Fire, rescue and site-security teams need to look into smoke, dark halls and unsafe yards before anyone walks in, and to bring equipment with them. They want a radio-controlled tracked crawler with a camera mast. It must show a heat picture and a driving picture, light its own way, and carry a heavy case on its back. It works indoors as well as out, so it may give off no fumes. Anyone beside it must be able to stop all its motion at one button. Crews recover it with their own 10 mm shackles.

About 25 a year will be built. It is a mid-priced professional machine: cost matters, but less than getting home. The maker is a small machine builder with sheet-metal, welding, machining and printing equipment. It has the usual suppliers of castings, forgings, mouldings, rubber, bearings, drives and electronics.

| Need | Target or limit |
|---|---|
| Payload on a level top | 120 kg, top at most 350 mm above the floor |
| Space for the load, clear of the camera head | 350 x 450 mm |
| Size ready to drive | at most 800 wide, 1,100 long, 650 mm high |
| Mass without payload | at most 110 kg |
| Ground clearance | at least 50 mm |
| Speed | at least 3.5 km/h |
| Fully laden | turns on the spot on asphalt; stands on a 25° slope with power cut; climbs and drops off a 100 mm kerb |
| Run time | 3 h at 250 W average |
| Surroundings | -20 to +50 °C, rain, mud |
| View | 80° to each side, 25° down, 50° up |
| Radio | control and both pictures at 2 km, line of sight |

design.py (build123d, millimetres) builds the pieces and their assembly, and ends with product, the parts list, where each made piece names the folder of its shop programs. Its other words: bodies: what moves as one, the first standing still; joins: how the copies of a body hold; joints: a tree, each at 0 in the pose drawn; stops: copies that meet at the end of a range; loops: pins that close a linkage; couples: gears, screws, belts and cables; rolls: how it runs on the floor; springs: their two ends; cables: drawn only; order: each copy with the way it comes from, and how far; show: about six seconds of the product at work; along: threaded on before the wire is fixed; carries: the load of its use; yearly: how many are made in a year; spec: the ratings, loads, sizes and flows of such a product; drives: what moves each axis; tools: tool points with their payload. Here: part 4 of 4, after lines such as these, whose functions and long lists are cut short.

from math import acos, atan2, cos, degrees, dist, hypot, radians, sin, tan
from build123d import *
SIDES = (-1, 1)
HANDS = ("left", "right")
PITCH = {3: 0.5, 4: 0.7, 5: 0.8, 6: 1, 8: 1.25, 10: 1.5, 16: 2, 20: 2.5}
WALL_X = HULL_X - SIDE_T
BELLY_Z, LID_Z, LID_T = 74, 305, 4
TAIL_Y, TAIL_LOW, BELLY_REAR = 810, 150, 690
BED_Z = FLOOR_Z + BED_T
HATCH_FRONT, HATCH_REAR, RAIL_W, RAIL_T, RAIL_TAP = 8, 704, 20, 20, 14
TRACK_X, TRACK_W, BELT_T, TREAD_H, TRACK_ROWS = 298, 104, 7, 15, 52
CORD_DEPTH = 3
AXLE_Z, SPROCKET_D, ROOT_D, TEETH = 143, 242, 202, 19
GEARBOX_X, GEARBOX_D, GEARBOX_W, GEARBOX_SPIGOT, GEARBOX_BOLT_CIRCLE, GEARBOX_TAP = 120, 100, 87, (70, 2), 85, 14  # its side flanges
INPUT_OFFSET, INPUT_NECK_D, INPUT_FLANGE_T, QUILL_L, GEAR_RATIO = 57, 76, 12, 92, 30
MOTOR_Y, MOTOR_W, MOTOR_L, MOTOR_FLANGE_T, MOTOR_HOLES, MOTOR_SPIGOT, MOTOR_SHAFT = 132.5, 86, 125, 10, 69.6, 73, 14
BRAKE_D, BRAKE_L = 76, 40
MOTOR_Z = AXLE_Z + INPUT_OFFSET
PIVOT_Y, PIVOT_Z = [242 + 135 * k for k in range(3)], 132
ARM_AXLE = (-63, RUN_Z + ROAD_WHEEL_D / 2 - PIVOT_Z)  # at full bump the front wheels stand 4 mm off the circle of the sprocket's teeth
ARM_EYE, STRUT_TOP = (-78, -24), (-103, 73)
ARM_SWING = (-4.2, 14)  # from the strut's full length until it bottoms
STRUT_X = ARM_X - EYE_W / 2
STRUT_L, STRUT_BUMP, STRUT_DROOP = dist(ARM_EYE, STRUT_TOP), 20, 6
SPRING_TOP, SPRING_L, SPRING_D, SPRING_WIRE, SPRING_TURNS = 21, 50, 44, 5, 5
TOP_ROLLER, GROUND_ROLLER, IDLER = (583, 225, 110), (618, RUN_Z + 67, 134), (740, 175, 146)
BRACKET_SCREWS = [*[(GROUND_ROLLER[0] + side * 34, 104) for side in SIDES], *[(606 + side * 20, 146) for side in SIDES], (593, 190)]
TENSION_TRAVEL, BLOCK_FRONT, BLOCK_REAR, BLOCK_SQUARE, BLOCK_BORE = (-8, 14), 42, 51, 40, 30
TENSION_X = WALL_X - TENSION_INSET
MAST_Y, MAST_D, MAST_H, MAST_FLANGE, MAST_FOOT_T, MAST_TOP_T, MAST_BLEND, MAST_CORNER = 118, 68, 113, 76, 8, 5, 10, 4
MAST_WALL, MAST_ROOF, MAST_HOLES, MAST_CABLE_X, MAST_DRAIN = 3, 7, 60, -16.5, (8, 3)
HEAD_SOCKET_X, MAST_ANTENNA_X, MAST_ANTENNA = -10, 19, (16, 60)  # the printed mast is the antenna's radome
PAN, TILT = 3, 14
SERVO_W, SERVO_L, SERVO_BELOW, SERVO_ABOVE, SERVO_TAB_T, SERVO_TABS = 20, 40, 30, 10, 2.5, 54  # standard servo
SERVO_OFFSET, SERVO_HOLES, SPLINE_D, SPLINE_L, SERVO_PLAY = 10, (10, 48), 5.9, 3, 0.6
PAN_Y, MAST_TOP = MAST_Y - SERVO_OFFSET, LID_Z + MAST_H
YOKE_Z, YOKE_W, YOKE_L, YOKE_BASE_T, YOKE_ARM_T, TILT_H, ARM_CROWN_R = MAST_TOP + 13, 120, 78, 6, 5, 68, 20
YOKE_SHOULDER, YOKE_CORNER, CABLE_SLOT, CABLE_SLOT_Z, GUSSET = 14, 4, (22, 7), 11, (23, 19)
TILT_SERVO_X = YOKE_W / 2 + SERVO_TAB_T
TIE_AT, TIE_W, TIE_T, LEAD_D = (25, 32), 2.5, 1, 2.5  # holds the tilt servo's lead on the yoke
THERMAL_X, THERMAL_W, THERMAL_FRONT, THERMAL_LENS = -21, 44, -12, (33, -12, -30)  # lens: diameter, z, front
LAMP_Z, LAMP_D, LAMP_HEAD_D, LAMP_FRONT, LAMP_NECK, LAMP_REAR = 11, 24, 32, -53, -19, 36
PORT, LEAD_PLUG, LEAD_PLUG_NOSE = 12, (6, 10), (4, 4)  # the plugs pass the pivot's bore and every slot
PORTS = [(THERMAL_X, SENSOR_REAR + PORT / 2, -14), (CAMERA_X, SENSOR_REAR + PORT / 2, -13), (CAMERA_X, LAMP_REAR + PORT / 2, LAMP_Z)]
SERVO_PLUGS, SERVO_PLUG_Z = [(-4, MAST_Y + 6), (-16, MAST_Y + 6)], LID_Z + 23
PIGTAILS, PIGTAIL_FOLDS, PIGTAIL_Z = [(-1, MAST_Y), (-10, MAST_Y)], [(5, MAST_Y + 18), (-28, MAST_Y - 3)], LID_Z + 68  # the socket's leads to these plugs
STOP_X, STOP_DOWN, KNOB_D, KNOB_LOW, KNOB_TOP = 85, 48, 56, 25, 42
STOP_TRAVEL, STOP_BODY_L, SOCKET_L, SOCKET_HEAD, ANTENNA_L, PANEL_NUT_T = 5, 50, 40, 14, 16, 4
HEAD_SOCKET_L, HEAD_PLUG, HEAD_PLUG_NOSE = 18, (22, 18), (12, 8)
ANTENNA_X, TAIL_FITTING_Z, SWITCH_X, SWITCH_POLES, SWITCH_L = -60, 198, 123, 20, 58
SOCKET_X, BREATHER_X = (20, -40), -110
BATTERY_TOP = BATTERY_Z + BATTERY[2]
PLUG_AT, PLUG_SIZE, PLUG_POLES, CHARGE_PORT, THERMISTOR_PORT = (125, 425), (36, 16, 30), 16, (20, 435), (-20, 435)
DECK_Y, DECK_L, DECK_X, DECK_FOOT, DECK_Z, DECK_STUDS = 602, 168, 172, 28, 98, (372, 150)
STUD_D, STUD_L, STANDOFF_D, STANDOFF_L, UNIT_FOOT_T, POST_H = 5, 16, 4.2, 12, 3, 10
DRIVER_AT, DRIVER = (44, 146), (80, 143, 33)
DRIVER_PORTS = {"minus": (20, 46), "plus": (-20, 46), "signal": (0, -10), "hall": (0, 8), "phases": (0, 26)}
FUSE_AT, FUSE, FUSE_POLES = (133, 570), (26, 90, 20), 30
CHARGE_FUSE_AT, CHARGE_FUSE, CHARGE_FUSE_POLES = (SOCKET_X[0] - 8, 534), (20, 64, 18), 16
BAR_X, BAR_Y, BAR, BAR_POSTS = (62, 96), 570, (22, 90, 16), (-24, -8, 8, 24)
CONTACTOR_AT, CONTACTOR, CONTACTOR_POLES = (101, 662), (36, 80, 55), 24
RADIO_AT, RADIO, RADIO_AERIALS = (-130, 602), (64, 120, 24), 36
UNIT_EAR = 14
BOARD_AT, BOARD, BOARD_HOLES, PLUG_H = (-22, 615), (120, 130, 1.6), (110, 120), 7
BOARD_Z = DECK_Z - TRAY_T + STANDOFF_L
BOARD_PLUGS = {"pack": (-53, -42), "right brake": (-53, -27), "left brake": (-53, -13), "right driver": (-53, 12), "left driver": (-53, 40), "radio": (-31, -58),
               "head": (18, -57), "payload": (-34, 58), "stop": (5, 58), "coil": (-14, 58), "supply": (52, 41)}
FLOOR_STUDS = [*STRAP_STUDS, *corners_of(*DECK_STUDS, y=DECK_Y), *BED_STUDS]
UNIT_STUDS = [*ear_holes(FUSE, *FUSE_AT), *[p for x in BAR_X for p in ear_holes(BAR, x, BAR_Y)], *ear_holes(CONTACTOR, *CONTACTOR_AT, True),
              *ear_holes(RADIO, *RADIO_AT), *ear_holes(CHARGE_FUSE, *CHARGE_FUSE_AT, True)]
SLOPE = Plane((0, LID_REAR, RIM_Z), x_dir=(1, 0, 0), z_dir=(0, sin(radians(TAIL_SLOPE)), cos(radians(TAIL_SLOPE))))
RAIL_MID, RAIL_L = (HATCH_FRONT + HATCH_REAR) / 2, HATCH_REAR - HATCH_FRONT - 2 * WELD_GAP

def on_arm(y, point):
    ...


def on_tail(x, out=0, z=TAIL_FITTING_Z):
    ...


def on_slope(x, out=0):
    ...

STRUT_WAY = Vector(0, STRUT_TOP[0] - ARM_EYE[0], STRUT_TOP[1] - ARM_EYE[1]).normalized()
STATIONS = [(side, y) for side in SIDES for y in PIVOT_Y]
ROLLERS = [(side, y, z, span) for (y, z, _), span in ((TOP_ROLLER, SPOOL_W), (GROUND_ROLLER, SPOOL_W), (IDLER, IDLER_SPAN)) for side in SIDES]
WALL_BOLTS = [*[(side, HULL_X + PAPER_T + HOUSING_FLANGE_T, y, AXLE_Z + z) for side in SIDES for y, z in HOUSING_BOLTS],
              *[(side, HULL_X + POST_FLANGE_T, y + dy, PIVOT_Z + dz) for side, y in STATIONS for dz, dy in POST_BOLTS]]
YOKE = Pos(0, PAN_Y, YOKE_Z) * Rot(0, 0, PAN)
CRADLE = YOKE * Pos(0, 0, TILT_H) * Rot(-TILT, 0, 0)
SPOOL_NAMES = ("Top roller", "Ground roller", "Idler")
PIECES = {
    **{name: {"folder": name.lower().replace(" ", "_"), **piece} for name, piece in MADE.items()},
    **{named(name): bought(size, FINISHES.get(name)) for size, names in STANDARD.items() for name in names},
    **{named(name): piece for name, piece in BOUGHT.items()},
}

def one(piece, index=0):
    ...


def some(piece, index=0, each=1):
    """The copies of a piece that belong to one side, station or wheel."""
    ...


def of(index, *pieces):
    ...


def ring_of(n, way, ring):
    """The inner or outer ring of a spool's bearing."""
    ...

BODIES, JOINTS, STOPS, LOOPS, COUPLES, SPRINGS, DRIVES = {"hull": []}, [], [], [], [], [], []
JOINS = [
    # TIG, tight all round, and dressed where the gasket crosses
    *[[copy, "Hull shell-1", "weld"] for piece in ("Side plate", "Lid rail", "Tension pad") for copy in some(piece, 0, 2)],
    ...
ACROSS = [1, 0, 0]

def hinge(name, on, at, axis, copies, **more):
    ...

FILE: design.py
for k, (side, hand) in enumerate(zip(SIDES, HANDS)):
    drive = f"{hand} sprocket"
    hinge(drive, "hull", (side * TRACK_X, 0, AXLE_Z), ACROSS,
          [*of(k, "Drive shaft", "Hypoid wheel", "Seal sleeve", "Sprocket hub", "Sprocket", "Guide disc", "End washer", "Hub screw"),
           *of(k, "Drive bearing inner", "Sprocket bearing inner", "Gearbox spacer", "Shaft circlip"), *some("Key", k, 2), *some("Bolt sleeve", k, 4), *some("Sprocket bolt", k, 4), *some("Sprocket nut", k, 4)])
    hinge(f"{hand} rotor", "hull", (side * GEARBOX_X, MOTOR_Y, MOTOR_Z), (0, 1, 0), of(k, "Motor rotor", "Input pinion"))
    COUPLES.append({"follows": f"{hand} rotor", "drive": drive, "ratio": GEAR_RATIO, "between": of(k, "Input pinion", "Hypoid wheel"), "unit": True})
    # From standstill, 2.5 N m x 30 x 0.85 (0.9 once it runs); the driver is set to 60 A, which give 4.5 N m; 2500 rpm are 3.9 km/h.
    DRIVES.append({"joint": drive, "by": of(k, "Motor stator", "Motor rotor"), "rated": 64, "peak": 115, "speed": 500, "brake": True})
    JOINS += [[copy, one("Drive shaft", k), "press"] for copy in some("Key", k, 2) + of(k, "Drive bearing inner", "Sprocket bearing inner")]
    JOINS += [[*of(k, "Shaft circlip", "Drive shaft"), "snap"], *[[*of(k, "Torque bush", piece), "press"] for piece in ("Torque arm", "Torque pin")]]
    # The seal is drawn as it sits, without its lip or the oversize of its jacket
    JOINS += [[*of(k, "Shaft seal", "Bearing housing"), "press"], [*of(k, "Drive circlip", "Bearing housing"), "snap"]]

    # The screw draws the idler aft against the belt's pull; its travel takes up a stretched belt.
    # The axle, turned by its flats into the block's self-locking insert, then clamps the wall between collar and block.
    tensioner, jack = f"{hand} tensioner", f"{hand} tension screw"
    BODIES[tensioner] = [*of(k, "Idler axle", "Tension block", "Axle insert", "Slot seal", "Idler spacer", "Idler shim", "Idler nut"), *[ring_of(4 + k, way, "inner") for way in (-1, 1)]]
    JOINTS.append({"name": tensioner, "type": "slide", "on": "hull", "moves": tensioner, "at": [side * WALL_X, *IDLER[:2]], "axis": [0, 1, 0],
                   "range": list(TENSION_TRAVEL), "holds_by": of(k, "Tension block", "Side plate")})
    hinge(jack, "hull", (side * TENSION_X, TAIL_Y, IDLER[1]), (0, -1, 0), of(k, "Tension screw"), range=[360 * end / PITCH[8] for end in TENSION_TRAVEL])
    COUPLES.append({"follows": tensioner, "drive": jack, "ratio": PITCH[8] / 360, "between": of(k, "Tension block", "Tension screw")})
    JOINS += [[*of(k, "Tension pin", "Tension pad"), "press"]]
    STOPS += [{"joint": tensioner, "at": end, "between": of(k, "Idler axle", "Side plate")} for end in TENSION_TRAVEL]

SPOOLS = [(piece, k) for piece in SPOOL_NAMES for k in range(2)]
for n, ((piece, k), (side, y, z, _)) in enumerate(zip(SPOOLS, ROLLERS)):
    name, halves, rings = f"{HANDS[k]} {piece.lower()}", of(k, piece, f"{piece} disc"), [ring_of(n, way, "outer") for way in (-1, 1)]
    hinge(name, f"{HANDS[k]} tensioner" if piece == "Idler" else "hull", (side * TRACK_X, y, z), ACROSS, [*halves, *rings])
    JOINS += [[*pair, "press"] for pair in (*zip(rings, halves), halves[::-1])]
    COUPLES.append({"follows": name, "drive": f"{HANDS[k]} sprocket", "between": of(k, piece, "Sprocket"), "belt": one("Track", k)})

for n, (side, y) in enumerate(STATIONS):
    station = f"{HANDS[side > 0]} {('front', 'middle', 'rear')[n % 3]}"
    arm, strut, stroke = f"{station} arm", f"{station} strut", f"{station} strut stroke"
    top, eye = ([side * STRUT_X, *on_arm(y, point)] for point in (STRUT_TOP, ARM_EYE))
    hinge(arm, "hull", (side * TRACK_X, y, PIVOT_Z), (-1, 0, 0),
          [*of(n, "Arm plate", "Pivot tube", "Wheel axle", "Eye screw", "Eye nut"), one("Eye sleeve", 2 * n + 1),
           *[copy for piece in ("Arm bush", "Wheel bearing inner", "Wheel washer", "Wheel bolt") for copy in some(piece, n, 2)]], range=list(ARM_SWING))
    hinge(strut, "hull", top, ACROSS, of(n, "Strut head", "Strut spring"))
    BODIES[stroke] = of(n, "Strut body")
    JOINTS.append({"name": stroke, "type": "slide", "on": strut, "moves": stroke, "at": eye, "axis": list(STRUT_WAY), "range": [-STRUT_DROOP, STRUT_BUMP]})
    LOOPS.append({"between": [stroke, arm], "at": eye, "axis": ACROSS})
    STOPS += [{"joint": arm, "at": end, "between": of(n, "Strut body", "Strut head")} for end in ARM_SWING]
    SPRINGS.append({"copy": one("Strut spring", n), "from": [strut, list(Vector(top) - STRUT_WAY * SPRING_TOP)], "to": [stroke, list(Vector(top) - STRUT_WAY * (SPRING_TOP + SPRING_L))]})
    JOINS += [[*of(n, *pair), "weld"] for pair in (("Pivot tube", "Arm plate"), ("Wheel axle", "Arm plate"), ("Pivot pin", "Pivot flange"))]  # MAG, in jigs; the pin's is TIG with 309L filler, dressed flush
    JOINS += [[copy, one("Pivot tube", n), "press"] for copy in some("Arm bush", n, 2)]
    for w, lane in zip((2 * n, 2 * n + 1), ("inner", "outer")):
        wheel = f"{station} {lane} wheel"
        hinge(wheel, arm, (side * TRACK_X, *on_arm(y, ARM_AXLE)), ACROSS, of(w, "Road wheel", "Wheel bearing outer", "Wheel circlip"))
        JOINS += [[*of(w, "Wheel bearing outer", "Road wheel"), "press"], [*of(w, "Wheel circlip", "Road wheel"), "snap"]]
        COUPLES.append({"follows": wheel, "drive": f"{HANDS[side > 0]} sprocket", "between": [one("Road wheel", w), one("Sprocket", side > 0)], "belt": one("Track", side > 0)})


def at(place, *point):
    return list((place * Pos(*point)).position)


def way(place, *direction):
    return list(Vector(at(place, *direction)) - place.position)


# The yoke stands on the servo's own output bearings. The controller limits pan to 90 each way, and tilt to 30 down and 60 up
hinge("pan", "hull", YOKE.position, (0, 0, 1),
      ["Yoke-1", *of(0, "Servo output", "Servo horn", "Pan screw", "Tilt bearing outer", "Cable tie"), *some("Yoke screw", 0, 4), *some("Horn insert", 0, 4),
       "Servo case-2", *some("Servo insert", 1, 4), *some("Servo screw", 1, 4)],
      range=[-90 - PAN, 90 - PAN])
hinge("tilt", "pan", CRADLE.position, way(YOKE, -1, 0, 0),
      [*of(0, "Cradle", "Tilt screw", "Tilt bearing inner", "Tilt pivot", "Tilt pivot nut", "Thermal camera", "Driving camera", "Camera lens", "Camera screw", "Thumb screw",
           "Lamp", "Lamp reflector", "Lamp insert", "Lamp screw"), *of(1, "Servo output", "Servo horn"), *some("Cradle screw", 0, 4), *some("Horn insert", 1, 4),
       *some("Thermal camera screw", 0, 2), *some("Lead plug", 0, 3)],
      range=[-30 - TILT, 60 - TILT])
DRIVES += [{"joint": name, "by": of(k, "Servo case", "Servo output"), "rated": 1, "peak": 3, "speed": 300} for k, name in enumerate(("pan", "tilt"))]
hinge("main switch", "hull", on_tail(SWITCH_X).position, (0, 1, 0), ["Main switch key-1"], range=[0, 90], holds_by=["Main switch key-1", "Main switch-1"])
BODIES["stop button"] = ["Stop button-1"]
JOINTS.append({"name": "stop button", "type": "slide", "on": "hull", "moves": "stop button", "at": at(on_slope(STOP_X), 0, 0, 0), "axis": list(-SLOPE.z_dir),
               "range": [0, STOP_TRAVEL], "holds_by": ["Stop button-1", "Stop switch-1"]})


# Order of assembly

def put(copies, direction=None, travel=60):
    return {"put": list(copies), **({"from": list(direction), "travel": travel} if direction is not None else {})}


def lowered(copies, *moves):
    """Lowered through the hatch; the moves lead from their place to under it."""
    return {"put": list(copies), "path": [*map(list, moves), [0, 0, 250]]}


def group(name, steps, direction, travel):
    return [{"group": name, "steps": steps}, put([f"@{name}"], direction, travel)]


ABOVE, BELOW, AFT = (0, 0, 1), (0, 0, -1), (0, 1, 0)
ORDER = [put(["Hull shell-1"]), put(some("Floor stud", 0, len(FLOOR_STUDS)), ABOVE, 30)]
for k, (side, hand) in enumerate(zip(SIDES, HANDS)):
    inward, wall_nuts = (-side, 0, 0), [one("Flange nut", n) for n, bolt in enumerate(WALL_BOLTS) if bolt[0] == side]
    ORDER += [*group(f"{hand} wall", [put(of(k, "Side plate")), put(wall_nuts, inward, 20), put(of(k, "Tension guide"), inward, 20)], (side, 0, 0), 80),
              put(of(k, "Lid rail"), ABOVE), put(of(k, "Tension pad"), AFT)]
ORDER += [put(some("Cross member", 0, 2), ABOVE),
          {"group": "bed plate with studs", "steps": [put(["Bed plate-1"]), put(some("Belly stud", 0, 4), ABOVE, 30), put(some("Driver stud", 0, 4), BELOW, 30)]},
          lowered(["@bed plate with studs"], (0, 0, 36), (0, 258, 0)), put(some("Belly washer", 0, 4), BELOW, 20), put(some("Belly nut", 0, 4), BELOW, 20),
          put(some("Floor nut", 4, 2), ABOVE, 20), put(["Battery tray-1"], ABOVE, 250)]

for k, (side, hand) in enumerate(zip(SIDES, HANDS)):
    out, inward = (side, 0, 0), (-side, 0, 0)
    ORDER += group(f"{hand} drive shaft", [
        put(of(k, "Drive shaft")), put(of(k, "Drive bearing inner", "Drive bearing outer"), inward, 140), put(of(k, "Sprocket bearing inner", "Sprocket bearing outer"), out, 100),
        put(of(k, "Bearing housing"), inward, 200), put(of(k, "Drive circlip"), out, 80), put(of(k, "Shaft seal"), out, 80), put(of(k, "Seal sleeve"), out, 80),
        put(of(k, "Gearbox spacer"), inward, 120), put(some("Key", k, 2), ABOVE, 20), put(of(k, "Housing gasket"), inward, 170)], out, 180)
    ORDER += [put(some("Flange washer", k, 4), out), put(some("Flange screw", k, 4), out),
              lowered(of(k, "Torque pin"), (-side * 60, 0, 0), (0, 140, 0)), put(of(k, "Torque pin washer"), out, 30), put(of(k, "Torque pin nut"), out, 30),
              {"group": f"{hand} gearbox", "steps": [put(of(k, "Gearbox case", "Hypoid wheel", "Input pinion")), put(of(k, "Torque arm"), out, 20), put(some("Gearbox screw", k, 4), out, 30),
                                                     put(of(k, "Torque bush"), out, 20)]},
              lowered([f"@{hand} gearbox"], (-side * 112, 0, 0), (0, 5, 0), (0, 10, 20), (0, 275, 0)), lowered(of(k, "Shaft circlip"), (-side * 30, 0, 0), (0, 60, 0)),
              {"put": of(k, "Gap filler"), "in_place": "poured"},
              lowered(of(k, "Motor stator", "Motor rotor"), (0, 140, 0)), lowered(some("Motor screw", k, 4), (0, 180, 0))]

for n, (side, y) in enumerate(STATIONS):
    out, inward = (side, 0, 0), (-side, 0, 0)
    ORDER += [*group(f"pivot post {n + 1}", [put(of(n, "Pivot flange")), put(of(n, "Pivot pin"), out, 20)], out, 110),
              *[put([one(piece, b) for b in range(8 + 3 * n, 11 + 3 * n)], out, 110) for piece in ("Flange washer", "Flange screw")],
              put(of(n, "Strut post"), out), put(of(n, "Strut post washer"), inward, 28), put(of(n, "Strut post nut"), inward, 25)]


def road_wheel_steps(w, direction):
    steps = [put(of(w, "Road wheel")), put(of(w, "Wheel bearing inner", "Wheel bearing outer"), direction, 30), put(of(w, "Wheel circlip"), direction, 20)]
    return [*group(f"road wheel {w + 1}", steps, direction, 40), put(of(w, "Wheel washer"), direction, 20), put(of(w, "Wheel bolt"), direction, 30)]


for n, (side, y) in enumerate(STATIONS):
    out, inward = (side, 0, 0), (-side, 0, 0)
    ORDER += group(f"arm {n + 1}", [
        put(of(n, "Arm plate")), put(of(n, "Pivot tube"), inward, 30), put(of(n, "Wheel axle"), out), put([one("Arm bush", 2 * n)], inward, 30), put([one("Arm bush", 2 * n + 1)], out, 30),
        put(of(n, "Strut head", "Strut body", "Strut spring"), inward, 90), put(some("Eye sleeve", n, 2), inward, 30), put(of(n, "Eye screw"), inward), put(of(n, "Eye nut"), out, 20),
        *road_wheel_steps(2 * n, inward)], out, 120)
    ORDER += [put(of(n, "Pivot washer"), out), put(of(n, "Pivot nut"), out), put(of(n, "Strut washer"), out), put(of(n, "Strut bolt"), out)]

# Each block is slid into its guide from the front, before the brackets' screws stand in its way.
for k, (side, hand) in enumerate(zip(SIDES, HANDS)):
    out = (side, 0, 0)
    ORDER += [{"group": f"{hand} block with seal", "steps": [put(of(k, "Tension block")), put(of(k, "Axle insert"), out, 30), put(of(k, "Slot seal"), out, 20)]},
              lowered([f"@{hand} block with seal"], (-side * 0.8, 0, 0), (0, -95, 0), (-side * 55, 0, 0)),
              put(of(k, "Idler axle"), out, 70), put(of(k, "Tension washer"), AFT), put(of(k, "Tension screw"), AFT), put(of(k, "Tension pin"), ABOVE, 35)]


def spool_steps(piece, k, n, way):
    """Half a spool, with its bearing pressed in from that way, slid onto its axle."""
    steps = [put(of(k, piece)), put([ring_of(n, way, ring) for ring in ("inner", "outer")], (SIDES[k] * way, 0, 0), 30)]
    return group(f"{HANDS[k]} {piece.lower()} with bearing", steps, (SIDES[k], 0, 0), 110)


for k, (side, hand) in enumerate(zip(SIDES, HANDS)):
    out = (side, 0, 0)
    ORDER += [*group(f"{hand} roller bracket", [put(of(k, "Roller bracket")), put(of(k, "Roller axle", "Ground axle"), out, 20)], out, 140),
              *[lowered(some(fastener, k, len(BRACKET_SCREWS)), (-side * 45, 0, 0)) for fastener in ("Bracket washer", "Bracket screw")]]
for n, (piece, k) in enumerate(SPOOLS):
    ORDER += spool_steps(piece, k, n, -1)
ORDER += [put(of(k, "Roller spacer", "Idler spacer"), (side, 0, 0), 100) for k, side in enumerate(SIDES)]

for k, (side, hand) in enumerate(zip(SIDES, HANDS)):
    out, inward = (side, 0, 0), (-side, 0, 0)
    ORDER += group(f"{hand} sprocket on its hub", [
        put(of(k, "Sprocket")), put(of(k, "Sprocket hub"), out, 80), put(some("Bolt sleeve", k, 4), inward, 50), put(of(k, "Guide disc"), inward, 30),
        put(some("Sprocket bolt", k, 4), out, 80), put(some("Sprocket nut", k, 4), inward, 30)], out, 110)
    # With the idler forward, the endless belt slides straight on: its lugs pass through the sprocket's gaps, and the outer wheels and discs follow it.
    ORDER += [put(of(k, "End washer"), out), put(of(k, "Hub screw"), out), put(of(k, "Track"), out, 130)]

for n, (side, _) in enumerate(STATIONS):
    ORDER += road_wheel_steps(2 * n + 1, (side, 0, 0))
for n, (piece, k) in enumerate(SPOOLS):
    fasteners = of(k, "Idler shim", "Idler nut") if piece == "Idler" else of(n, "Roller nut")
    ORDER += [*spool_steps(f"{piece} disc", k, n, 1), *[put([copy], (SIDES[k], 0, 0), 40) for copy in fasteners]]

ORDER += [
    put(["Switch seal-1", "Fitting seal-1"], SLOPE.z_dir, 20), put([*some("Socket seal", 0, 2), "Fitting seal-2"], AFT, 20),
    put(["Stop switch-1", "Stop button-1"], SLOPE.z_dir, 70), lowered(["Switch nut-1"], SLOPE.z_dir * -55, (0, -100, 0)),
    put(["Antenna-1"], SLOPE.z_dir), lowered(["Fitting nut-1"], SLOPE.z_dir * -25, (0, -100, 0)),
    {"group": "main switch with seal", "steps": [put(["Main switch-1", "Main switch key-1"]), put(["Switch seal-2"], AFT, 30)]},
    lowered(["@main switch with seal"], (0, -130, 0)), put(["Switch nut-2"], AFT),
    put(["Charge socket-1", "Payload socket-1", "Breather-1"], AFT), lowered([*some("Socket nut", 0, 2), "Fitting nut-2"], (0, -160, 0)),
    *[lowered(of(k, "Motor driver"), (0, 0, 20), (0, 230, 0)) for k in range(2)], put(some("Driver nut", 0, 4), ABOVE, 20),
    *[lowered(of(k, "Wiring duct"), (-side * 25, 0, 0)) for k, side in enumerate(SIDES)],
    *group("electronics", [
        put(["Electronics tray-1"]), put([*some("Tray stud", 0, len(UNIT_STUDS)), *some("Standoff", 0, 4)], BELOW, 30),
        put(["Main fuse-1", "Charge fuse-1", *some("Bus bar", 0, 2), "Contactor-1", "Radio-1"], ABOVE), put(some("Tray nut", 0, len(UNIT_STUDS)), ABOVE),
        put(["Control board-1"], ABOVE), put(some("Board screw", 0, 4), ABOVE)], ABOVE, 250),
    put(some("Floor nut", 1, 4), ABOVE, 20),
    put(["Battery mat-1"], ABOVE, 250), put(["Battery-1"], ABOVE, 250), put(some("Battery strap", 0, 2), ABOVE, 250),
    put(some("Floor nut", 0, 4), ABOVE, 20), put(["Battery plug-1"], ABOVE), put(["Lid gasket-1"], ABOVE),
]

RIGHT, LEFT = way(YOKE, 1, 0, 0), way(YOKE, -1, 0, 0)
CRADLE_AHEAD, CRADLE_DOWN = way(CRADLE, 0, -1, 0), way(CRADLE, 0, 0, -1)
ORDER += [
    *group("lid with mast", [
        put(["Lid-1"]), put(some("Lid rib", 0, 2), BELOW, 20), put(["Socket seal-3", "Fitting seal-3"], ABOVE, 20), put(["Head socket-1", "Mast antenna-1"], ABOVE),
        put(["Socket nut-3", "Fitting nut-3"], BELOW), put(some("Servo plug", 0, 2), ABOVE),
        *group("mast", [put(["Mast-1"]), put(some("Mast insert", 0, 4), BELOW, 20), put(some("Servo insert", 0, 4), ABOVE, 20),
                        put(of(0, "Servo case", "Servo output"), ABOVE), put(some("Servo screw", 0, 4), ABOVE, 20)], ABOVE, 70),
        put(some("Mast washer", 0, 4), BELOW, 20), put(some("Mast screw", 0, 4), BELOW, 20),
        *group("yoke", [put(["Yoke-1"]), put(some("Servo insert", 1, 4), RIGHT, 20), put(["Tilt bearing inner-1", "Tilt bearing outer-1"], LEFT, 20),
                        put(some("Horn insert", 0, 4), BELOW, 20), put(["Servo horn-1"], BELOW, 20), put(some("Yoke screw", 0, 4), BELOW, 20)], ABOVE, 30),
        put(of(0, "Pan screw"), ABOVE, 20),
        *group("cradle", [put(["Cradle-1"]), put(["Lamp insert-1", *some("Horn insert", 1, 4)], RIGHT, 20), put(["Servo horn-2"], RIGHT, 20), put(some("Cradle screw", 0, 4), RIGHT, 20),
                          put(of(0, "Tilt pivot nut"), RIGHT, 20)], ABOVE, 70),
        put(of(1, "Servo case", "Servo output"), RIGHT, 40), put(some("Servo screw", 1, 4), RIGHT, 40), put(of(0, "Tilt screw"), LEFT, 55),
        put(["Tilt pivot-1"], LEFT, 30),
        put(["Thermal camera-1"], CRADLE_AHEAD, 90), put(["Driving camera-1", "Camera lens-1"], CRADLE_AHEAD, 90), put(["Lamp-1", "Lamp reflector-1"], CRADLE_AHEAD, 90),
        put([*some("Thermal camera screw", 0, 2), *of(0, "Camera screw", "Thumb screw")], CRADLE_DOWN, 11), put(of(0, "Lamp screw"), RIGHT, 25),
        put(some("Lead plug", 0, 3), LEFT, 8), {"put": ["Cable tie-1"], "in_place": "tied"},
        put(["Head plug-1"], BELOW, 20)], ABOVE, 60),
    put(some("Lashing eye", 0, 6), ABOVE, 20), put(some("Lid screw", 0, 6), ABOVE, 30),
]


# Cables

def run(d, *corners, body="hull", place=Location()):
    """The points of a cable that is laid through these corners, bent at four diameters."""
    corners = [Vector(at(place, *corner)) for corner in corners]
    ways = [(b - a).normalized() for a, b in zip(corners, corners[1:])]
    points = [(corners[0], ways[0])]
    for corner, before, after in zip(corners[1:], ways, ways[1:]):
        back = 4 * d * tan(radians(before.get_angle(after)) / 2)
        points += [(corner - before * back, before), (corner + after * back, after)]
    return [[body, list(point), list(direction)] for point, direction in (*points, (corners[-1], ways[-1]))]


def cable(d, colour, *corners, **where):
    return {"d": d, "finish": f"{colour} rubber", "through": run(d, *corners, **where)}


def over(start, end, level):
    """Up from one terminal, across, and down to another."""
    return start, (*start[:2], level), (*end[:2], level), end


def ducted(start, end, level, side):
    """The same, through the duct on one wall."""
    up, down = over(start, end, level)[1:3]
    return start, up, (side * LANE_X, *up[1:]), (side * LANE_X, *down[1:]), down, end


def to_lid(start, end, level, lane, loop):
    """Through the left duct and up to the lid, by a forward loop that lets the lid be lifted to unplug it."""
    up, down = over(start, end, level)[1:3]
    return start, up, (-lane, *up[1:]), (-lane, loop, level), (end[0], loop, level), down, end


def post(centre, size, dx=0, dy=0, floor=DECK_Z):
    return centre[0] + dx, centre[1] + dy, floor + size[2] + POST_H


def driver_port(side, port):
    return post((side * DRIVER_AT[0], DRIVER_AT[1]), DRIVER, *DRIVER_PORTS[port], BED_Z)


def board_plug(name, dy=0):
    return BOARD_AT[0] + BOARD_PLUGS[name][0], BOARD_AT[1] + BOARD_PLUGS[name][1] + dy, BOARD_Z + BOARD[2] + PLUG_H


def to_tail(start, x, length):
    """Up from a terminal, and aft into a fitting on the tail."""
    return start, (*start[:2], TAIL_FITTING_Z), *([(x, HATCH_REAR, TAIL_FITTING_Z)] if x != start[0] else []), (x, TAIL_Y - length, TAIL_FITTING_Z)


def to_slope(start, x, length):
    """Up from a terminal, and aft into a fitting on the slope."""
    below = at(on_slope(x), 0, 0, -length - 30)
    return start, (*start[:2], below[2]), (x, HATCH_REAR - 10, below[2]), below, at(on_slope(x), 0, 0, -length)


def up_the_mast(start, bow, end, top):
    """From the head socket up to the yoke, by a bow that pays out the 20 mm which panning takes."""
    return [["hull", list(point), [0, 0, 1]] for point in (start, (*bow, (start[2] + SERVO_FOOT_Z) / 2 + 4), (*end, SERVO_FOOT_Z + 9), (*end, YOKE_Z + top))]


def pigtail(start, fold, plug):
    """From the head socket to a servo's plug, folded in the mast: the plug is drawn out at the top, joined there and fed back."""
    points = [(Vector(*start, MAST_PLUG_Z), Vector(ABOVE))]
    for before, after, level, rise in ((start, fold, PIGTAIL_Z, Vector(ABOVE)), (fold, plug, SERVO_PLUG_Z, Vector(BELOW))):
        near, span = Vector(*before, level), Vector(after) - Vector(before)
        points += [(near, rise), (near + (span + rise * span.length) / 2, span.normalized()), (near + span, -rise)]
    return {"d": LEAD_D, "finish": "black rubber", "through": [["hull", list(point), list(direction)] for point, direction in points]}


def on_head(body, place, *points):
    return [[body, at(place, *point), way(place, *Vector(direction).normalized())] for point, direction in points]

def head_lead(k, port, level):
    """One of the three leads in the flat sleeve: through yoke and pivot, aft along the left cheek to that level, and across to its plug."""
    aside, bend, (x, y, z) = k * (LEAD_D + 0.1), 3 * LEAD_D, port
    lane, plug = THERMAL_X - THERMAL_W / 2 - 2, x - PORT / 2 - LEAD_PLUG[1]
    return {"d": LEAD_D, "finish": "black rubber", "through": [
        *up_the_mast((HEAD_SOCKET_X + aside, MAST_Y - 6, MAST_PLUG_Z), (aside - 6, MAST_Y - 26), (MAST_CABLE_X, PAN_Y + aside), YOKE_BASE_T - 1),
        *on_head("pan", YOKE, ((-30, aside, 16), (-1, 0, 0)), ((-YOKE_W / 2 + 2, aside, CABLE_SLOT_Z), (-1, 0, 0)), ((-YOKE_W / 2 - 28, 12 + aside, 38), (0, 0, 1))),
        *on_head("tilt", CRADLE, ((-YOKE_W / 2 - 8, 0.7 * aside, 0.7 * aside), (1, 0, 0)), ((lane - bend, 0, aside), (1, 0, 0)),
                 ((lane, bend, aside), (0, 1, 0)), ((lane, y - bend, level), (0, 1, 0)), ((lane + bend, y, level), (1, 0, 0)),
                 *([((THERMAL_X + PORT / 2, y, level), (1, 0, 0))] if level != z else []), ((plug, y, z), (1, 0, 0)))]}


LANE_X, POWER_LEVELS, SIGNAL_LEVELS, BATTERY_LEVEL = WALL_X - 12, range(248, 267, 6), range(244, 269, 6), 230
PLUS_BAR, MINUS_BAR = ([post((x, BAR_Y), BAR, dy=y) for y in BAR_POSTS] for x in BAR_X)
BATTERY_MINUS, BATTERY_PLUS = ((PLUG_AT[0] + k * PLUG_POLES / 2, PLUG_AT[1], BATTERY_TOP + PLUG_SIZE[2]) for k in SIDES)
FUSE_IN, FUSE_OUT = (post(FUSE_AT, FUSE, dy=k * FUSE_POLES / 2) for k in SIDES)
CHARGE_IN, CHARGE_OUT = (post(CHARGE_FUSE_AT, CHARGE_FUSE, k * CHARGE_FUSE_POLES / 2) for k in SIDES)
CONTACTOR_OUT, CONTACTOR_IN = (post(CONTACTOR_AT, CONTACTOR, k * CONTACTOR_POLES / 2) for k in SIDES)
TAP, COIL = Vector(CONTACTOR_IN) - (0, 5, 5), Vector(*CONTACTOR_AT, DECK_Z + 30) - (CONTACTOR[1] / 2 - UNIT_EAR - 1, -12, 0)
SUPPLY_BUS, SUPPLY_MINUS, SUPPLY_PLUS = (board_plug("supply", k * 4) for k in (-1, 0, 1))
AERIALS, SERVO_PLUG_TOP = [post(RADIO_AT, RADIO, k * RADIO_AERIALS / 2, RADIO_AERIALS) for k in SIDES], SERVO_PLUG_Z + 2 * LEAD_PLUG[1]
MAST_PLUG_Z, SERVO_FOOT_Z, LEAD_Z = LID_Z + SOCKET_HEAD, MAST_TOP - SERVO_BELOW, YOKE_BASE_T + LEAD_D / 2

# Rails
#   25.9 V, 66 A (120 A for 10 s): battery, plug, 100 A fuse, main switch, contactor, bus bars, two drivers; 16 mm2, and 10 mm2 from the bars.
#   29.4 V, 10 A: from the charge socket through its own 15 A fuse to the battery's protection board.
#   25.9 V, 5.2 A: from behind the main switch, by 150 mm of wire, to the board's 7 A fuse.
#   25.9 V, 4.4 A, behind the stop button: the contactor's coil (0.25 A), both brakes (0.45 A each to lift, then held at half voltage), both servo
#     converters, the payload socket (1 A, fused, with a serial line) and the pre-charge. So the button cuts all four drives and lets the brakes fall in;
#     a gate on the board takes the drivers' enable away with it.
#   Pre-charge, 1.3 A: through a MOSFET, 22 ohms and a slow 2 A fuse to the plus bar, whose voltage the board reads on the bar's own side of that fuse.
#     It closes the contactor only once the bar has risen, gives up after 0.5 s (a short, an open fuse), and finds a welded contactor if the bar doesn't fall.
#   12 V, 2 A, from the board: radio, both cameras, lamp (switched).  6.5 V, 5 A each: pan and tilt servo (4 A stalled).  5 V, 1 A: controller.
# Each motor's phases, Hall sensors and thermistor go to its driver, which takes speed, reverse, brake and enable from the board and returns two pulse trains in quadrature.
# The driver folds its current back from 100 C in the winding, which also guards the gearbox that is flanged to it.
# The battery's thermistor goes to the board, which lowers the drives' 120 A evenly from 55 C to nothing at 60 C.
# The head's 12 cores carry the rails, both servo signals and both videos; from its socket on, each servo, each camera and the lamp has a lead and a plug of its own.
# Only the charge lead's red core goes to its fuse, but the whole lead is drawn there
CABLES = [
    cable(7, "red", *over(BATTERY_PLUS, FUSE_IN, BATTERY_LEVEL)),
    cable(7, "black", *over(BATTERY_MINUS, MINUS_BAR[0], BATTERY_LEVEL)),
    cable(7, "red", *to_tail(FUSE_OUT, SWITCH_X + SWITCH_POLES / 2, SWITCH_L)),
    cable(7, "red", *to_tail(CONTACTOR_IN, SWITCH_X - SWITCH_POLES / 2, SWITCH_L)),
    cable(7, "red", *over(CONTACTOR_OUT, PLUS_BAR[3], TAIL_FITTING_Z - 4)),
    *[cable(6, colour, *ducted(bar, driver_port(side, pole), level, 1)) for level, (colour, bar, side, pole) in
      zip(POWER_LEVELS, (("black", MINUS_BAR[1], 1, "minus"), ("red", PLUS_BAR[0], 1, "plus"), ("black", MINUS_BAR[2], -1, "minus"), ("red", PLUS_BAR[1], -1, "plus")))],
    *[cable(d, "black", (x, y, z), (x, y, MOTOR_Z), (side * (GEARBOX_X - MOTOR_W / 2), y, MOTOR_Z))
      for side in SIDES for d, port in ((8, "phases"), (5, "hall")) for x, y, z in [driver_port(side, port)]],
    cable(6, "black", *to_lid(board_plug("head"), (HEAD_SOCKET_X, MAST_Y, LID_Z - HEAD_SOCKET_L - HEAD_PLUG[1]), SIGNAL_LEVELS[0], LANE_X, 45)),
    cable(3, "black", *to_lid(AERIALS[0], (MAST_ANTENNA_X, MAST_Y, LID_Z - ANTENNA_L), SIGNAL_LEVELS[3], LANE_X + 7, 25)),
    *[cable(4, "grey", *ducted(board_plug(f"{hand} driver"), driver_port(side, "signal"), SIGNAL_LEVELS[1 + k], -1)) for k, (side, hand) in enumerate(zip(SIDES, HANDS))],
    *[cable(4, "grey", *ducted(board_plug(f"{hand} brake"), (side * GEARBOX_X, MOTOR_Y + MOTOR_L + 25, MOTOR_Z + BRAKE_D / 2), SIGNAL_LEVELS[3 + k], -1))
      for k, (side, hand) in enumerate(zip(SIDES, HANDS))],
    cable(3, "red", SUPPLY_PLUS, (*SUPPLY_PLUS[:2], TAP.Z), (BAR_X[0], TAP.Y - 24, TAP.Z), TAP - (0, 24, 0), TAP),
    cable(3, "black", *over(SUPPLY_MINUS, MINUS_BAR[3], TAP.Z - 10)),
    cable(3, "red", *over(SUPPLY_BUS, PLUS_BAR[2], TAP.Z - 18)),
    cable(3, "grey", *over(board_plug("pack"), (*THERMISTOR_PORT, BATTERY_TOP + POST_H), TAIL_FITTING_Z)),
    cable(4, "grey", board_plug("coil"), (*board_plug("coil")[:2], COIL.Z + 6), (0, COIL.Y + 20, COIL.Z + 6), COIL - (30, 0, 0), COIL),
    cable(4, "grey", *to_slope(board_plug("stop"), STOP_X, STOP_BODY_L)),
    cable(5, "grey", *to_tail(board_plug("payload"), SOCKET_X[1], SOCKET_L)),
    cable(4, "red", *over((*CHARGE_PORT, BATTERY_TOP + POST_H), CHARGE_IN, TAIL_FITTING_Z)),
    cable(4, "red", *to_tail(CHARGE_OUT, SOCKET_X[0], SOCKET_L)),
    cable(5, "grey", *over(board_plug("radio"), post(RADIO_AT, RADIO, dy=-RADIO_AERIALS), TAP.Z)),
    cable(3, "black", *to_slope(AERIALS[1], ANTENNA_X, ANTENNA_L)),
    *map(pigtail, PIGTAILS, PIGTAIL_FOLDS, SERVO_PLUGS),
    cable(LEAD_D, "black", (*SERVO_PLUGS[0], SERVO_PLUG_TOP), (*SERVO_PLUGS[0], SERVO_FOOT_Z)),
    *[head_lead(k, port, level) for k, port, level in zip((-1, 0, 1), PORTS, (PORTS[0][2], 0, LAMP_Z))],
    {"d": LEAD_D, "finish": "black rubber", "through": [
        *up_the_mast((*SERVO_PLUGS[1], SERVO_PLUG_TOP), (-12, MAST_Y + 24), (MAST_CABLE_X + 0.5, PAN_Y + 5.5), -3),
        *on_head("pan", YOKE, ((-13, 16, LEAD_Z + 1), (0.5, 1, 0)), ((TIE_AT[0], TIE_AT[1] + 4.5, LEAD_Z), (1, 0.1, 0)), ((48, 41, LEAD_Z), (1, 0.1, 0)),
                 ((YOKE_W / 2 - 2.5, 41, 18), (0, -0.1, 1)), ((YOKE_W / 2 - 3, 31, 52), (0, -0.3, 1)), ((TILT_SERVO_X + 8, 20, TILT_H), (0.4, -1, 0.1)), ((TILT_SERVO_X + 10, SERVO_OFFSET, TILT_H), (0, -1, 0)))]},
]

SHOW_RUN = 600

product = {
    "name": "Tracked crawler robot with camera mast",
    "yearly": 25,
    "pieces": PIECES,
    "bodies": BODIES,
    "joins": JOINS,
    "joints": JOINTS,
    "stops": STOPS,
    "loops": LOOPS,
    "couples": COUPLES,
    "springs": SPRINGS,
    "drives": DRIVES,
    "rolls": {"along": [0, -1, 0], "wheels": []},  # It rolls on its tracks, and no wheel touches the floor
    "tools": [{"on": "Lid-1", "at": [0, RAIL_MID, LID_Z], "payload_kg": 120}],
    "carries": [{"on": ["Lid-1"], "newtons": 1200}],
    "cables": CABLES,
    "order": ORDER,
    "show": [
        {"move": {"roll": SHOW_RUN, **{f"{hand} sprocket": degrees(SHOW_RUN / (SPROCKET_D / 2 + CORD_DEPTH)) for hand in HANDS}}, "seconds": 2},
        {"move": {"pan": 60, "tilt": -35}, "seconds": 1},
        {"move": {"pan": -70, "tilt": 35}, "seconds": 1.5},
        {"move": {"pan": 0, "tilt": 0}, "seconds": 1},
        {"light": True, "seconds": 0.5},
    ],
    "spec": {"size": [700, 980, 538], "grams": 80000, "volts": 25.9, "watts": 250, "run_hours": 3, "use": "vehicle, outdoor", "celsius": [-20, 50],
             "loads": [{"joint": drive["joint"], "newton_metres": drive["peak"]} for drive in DRIVES[:2]]},
}
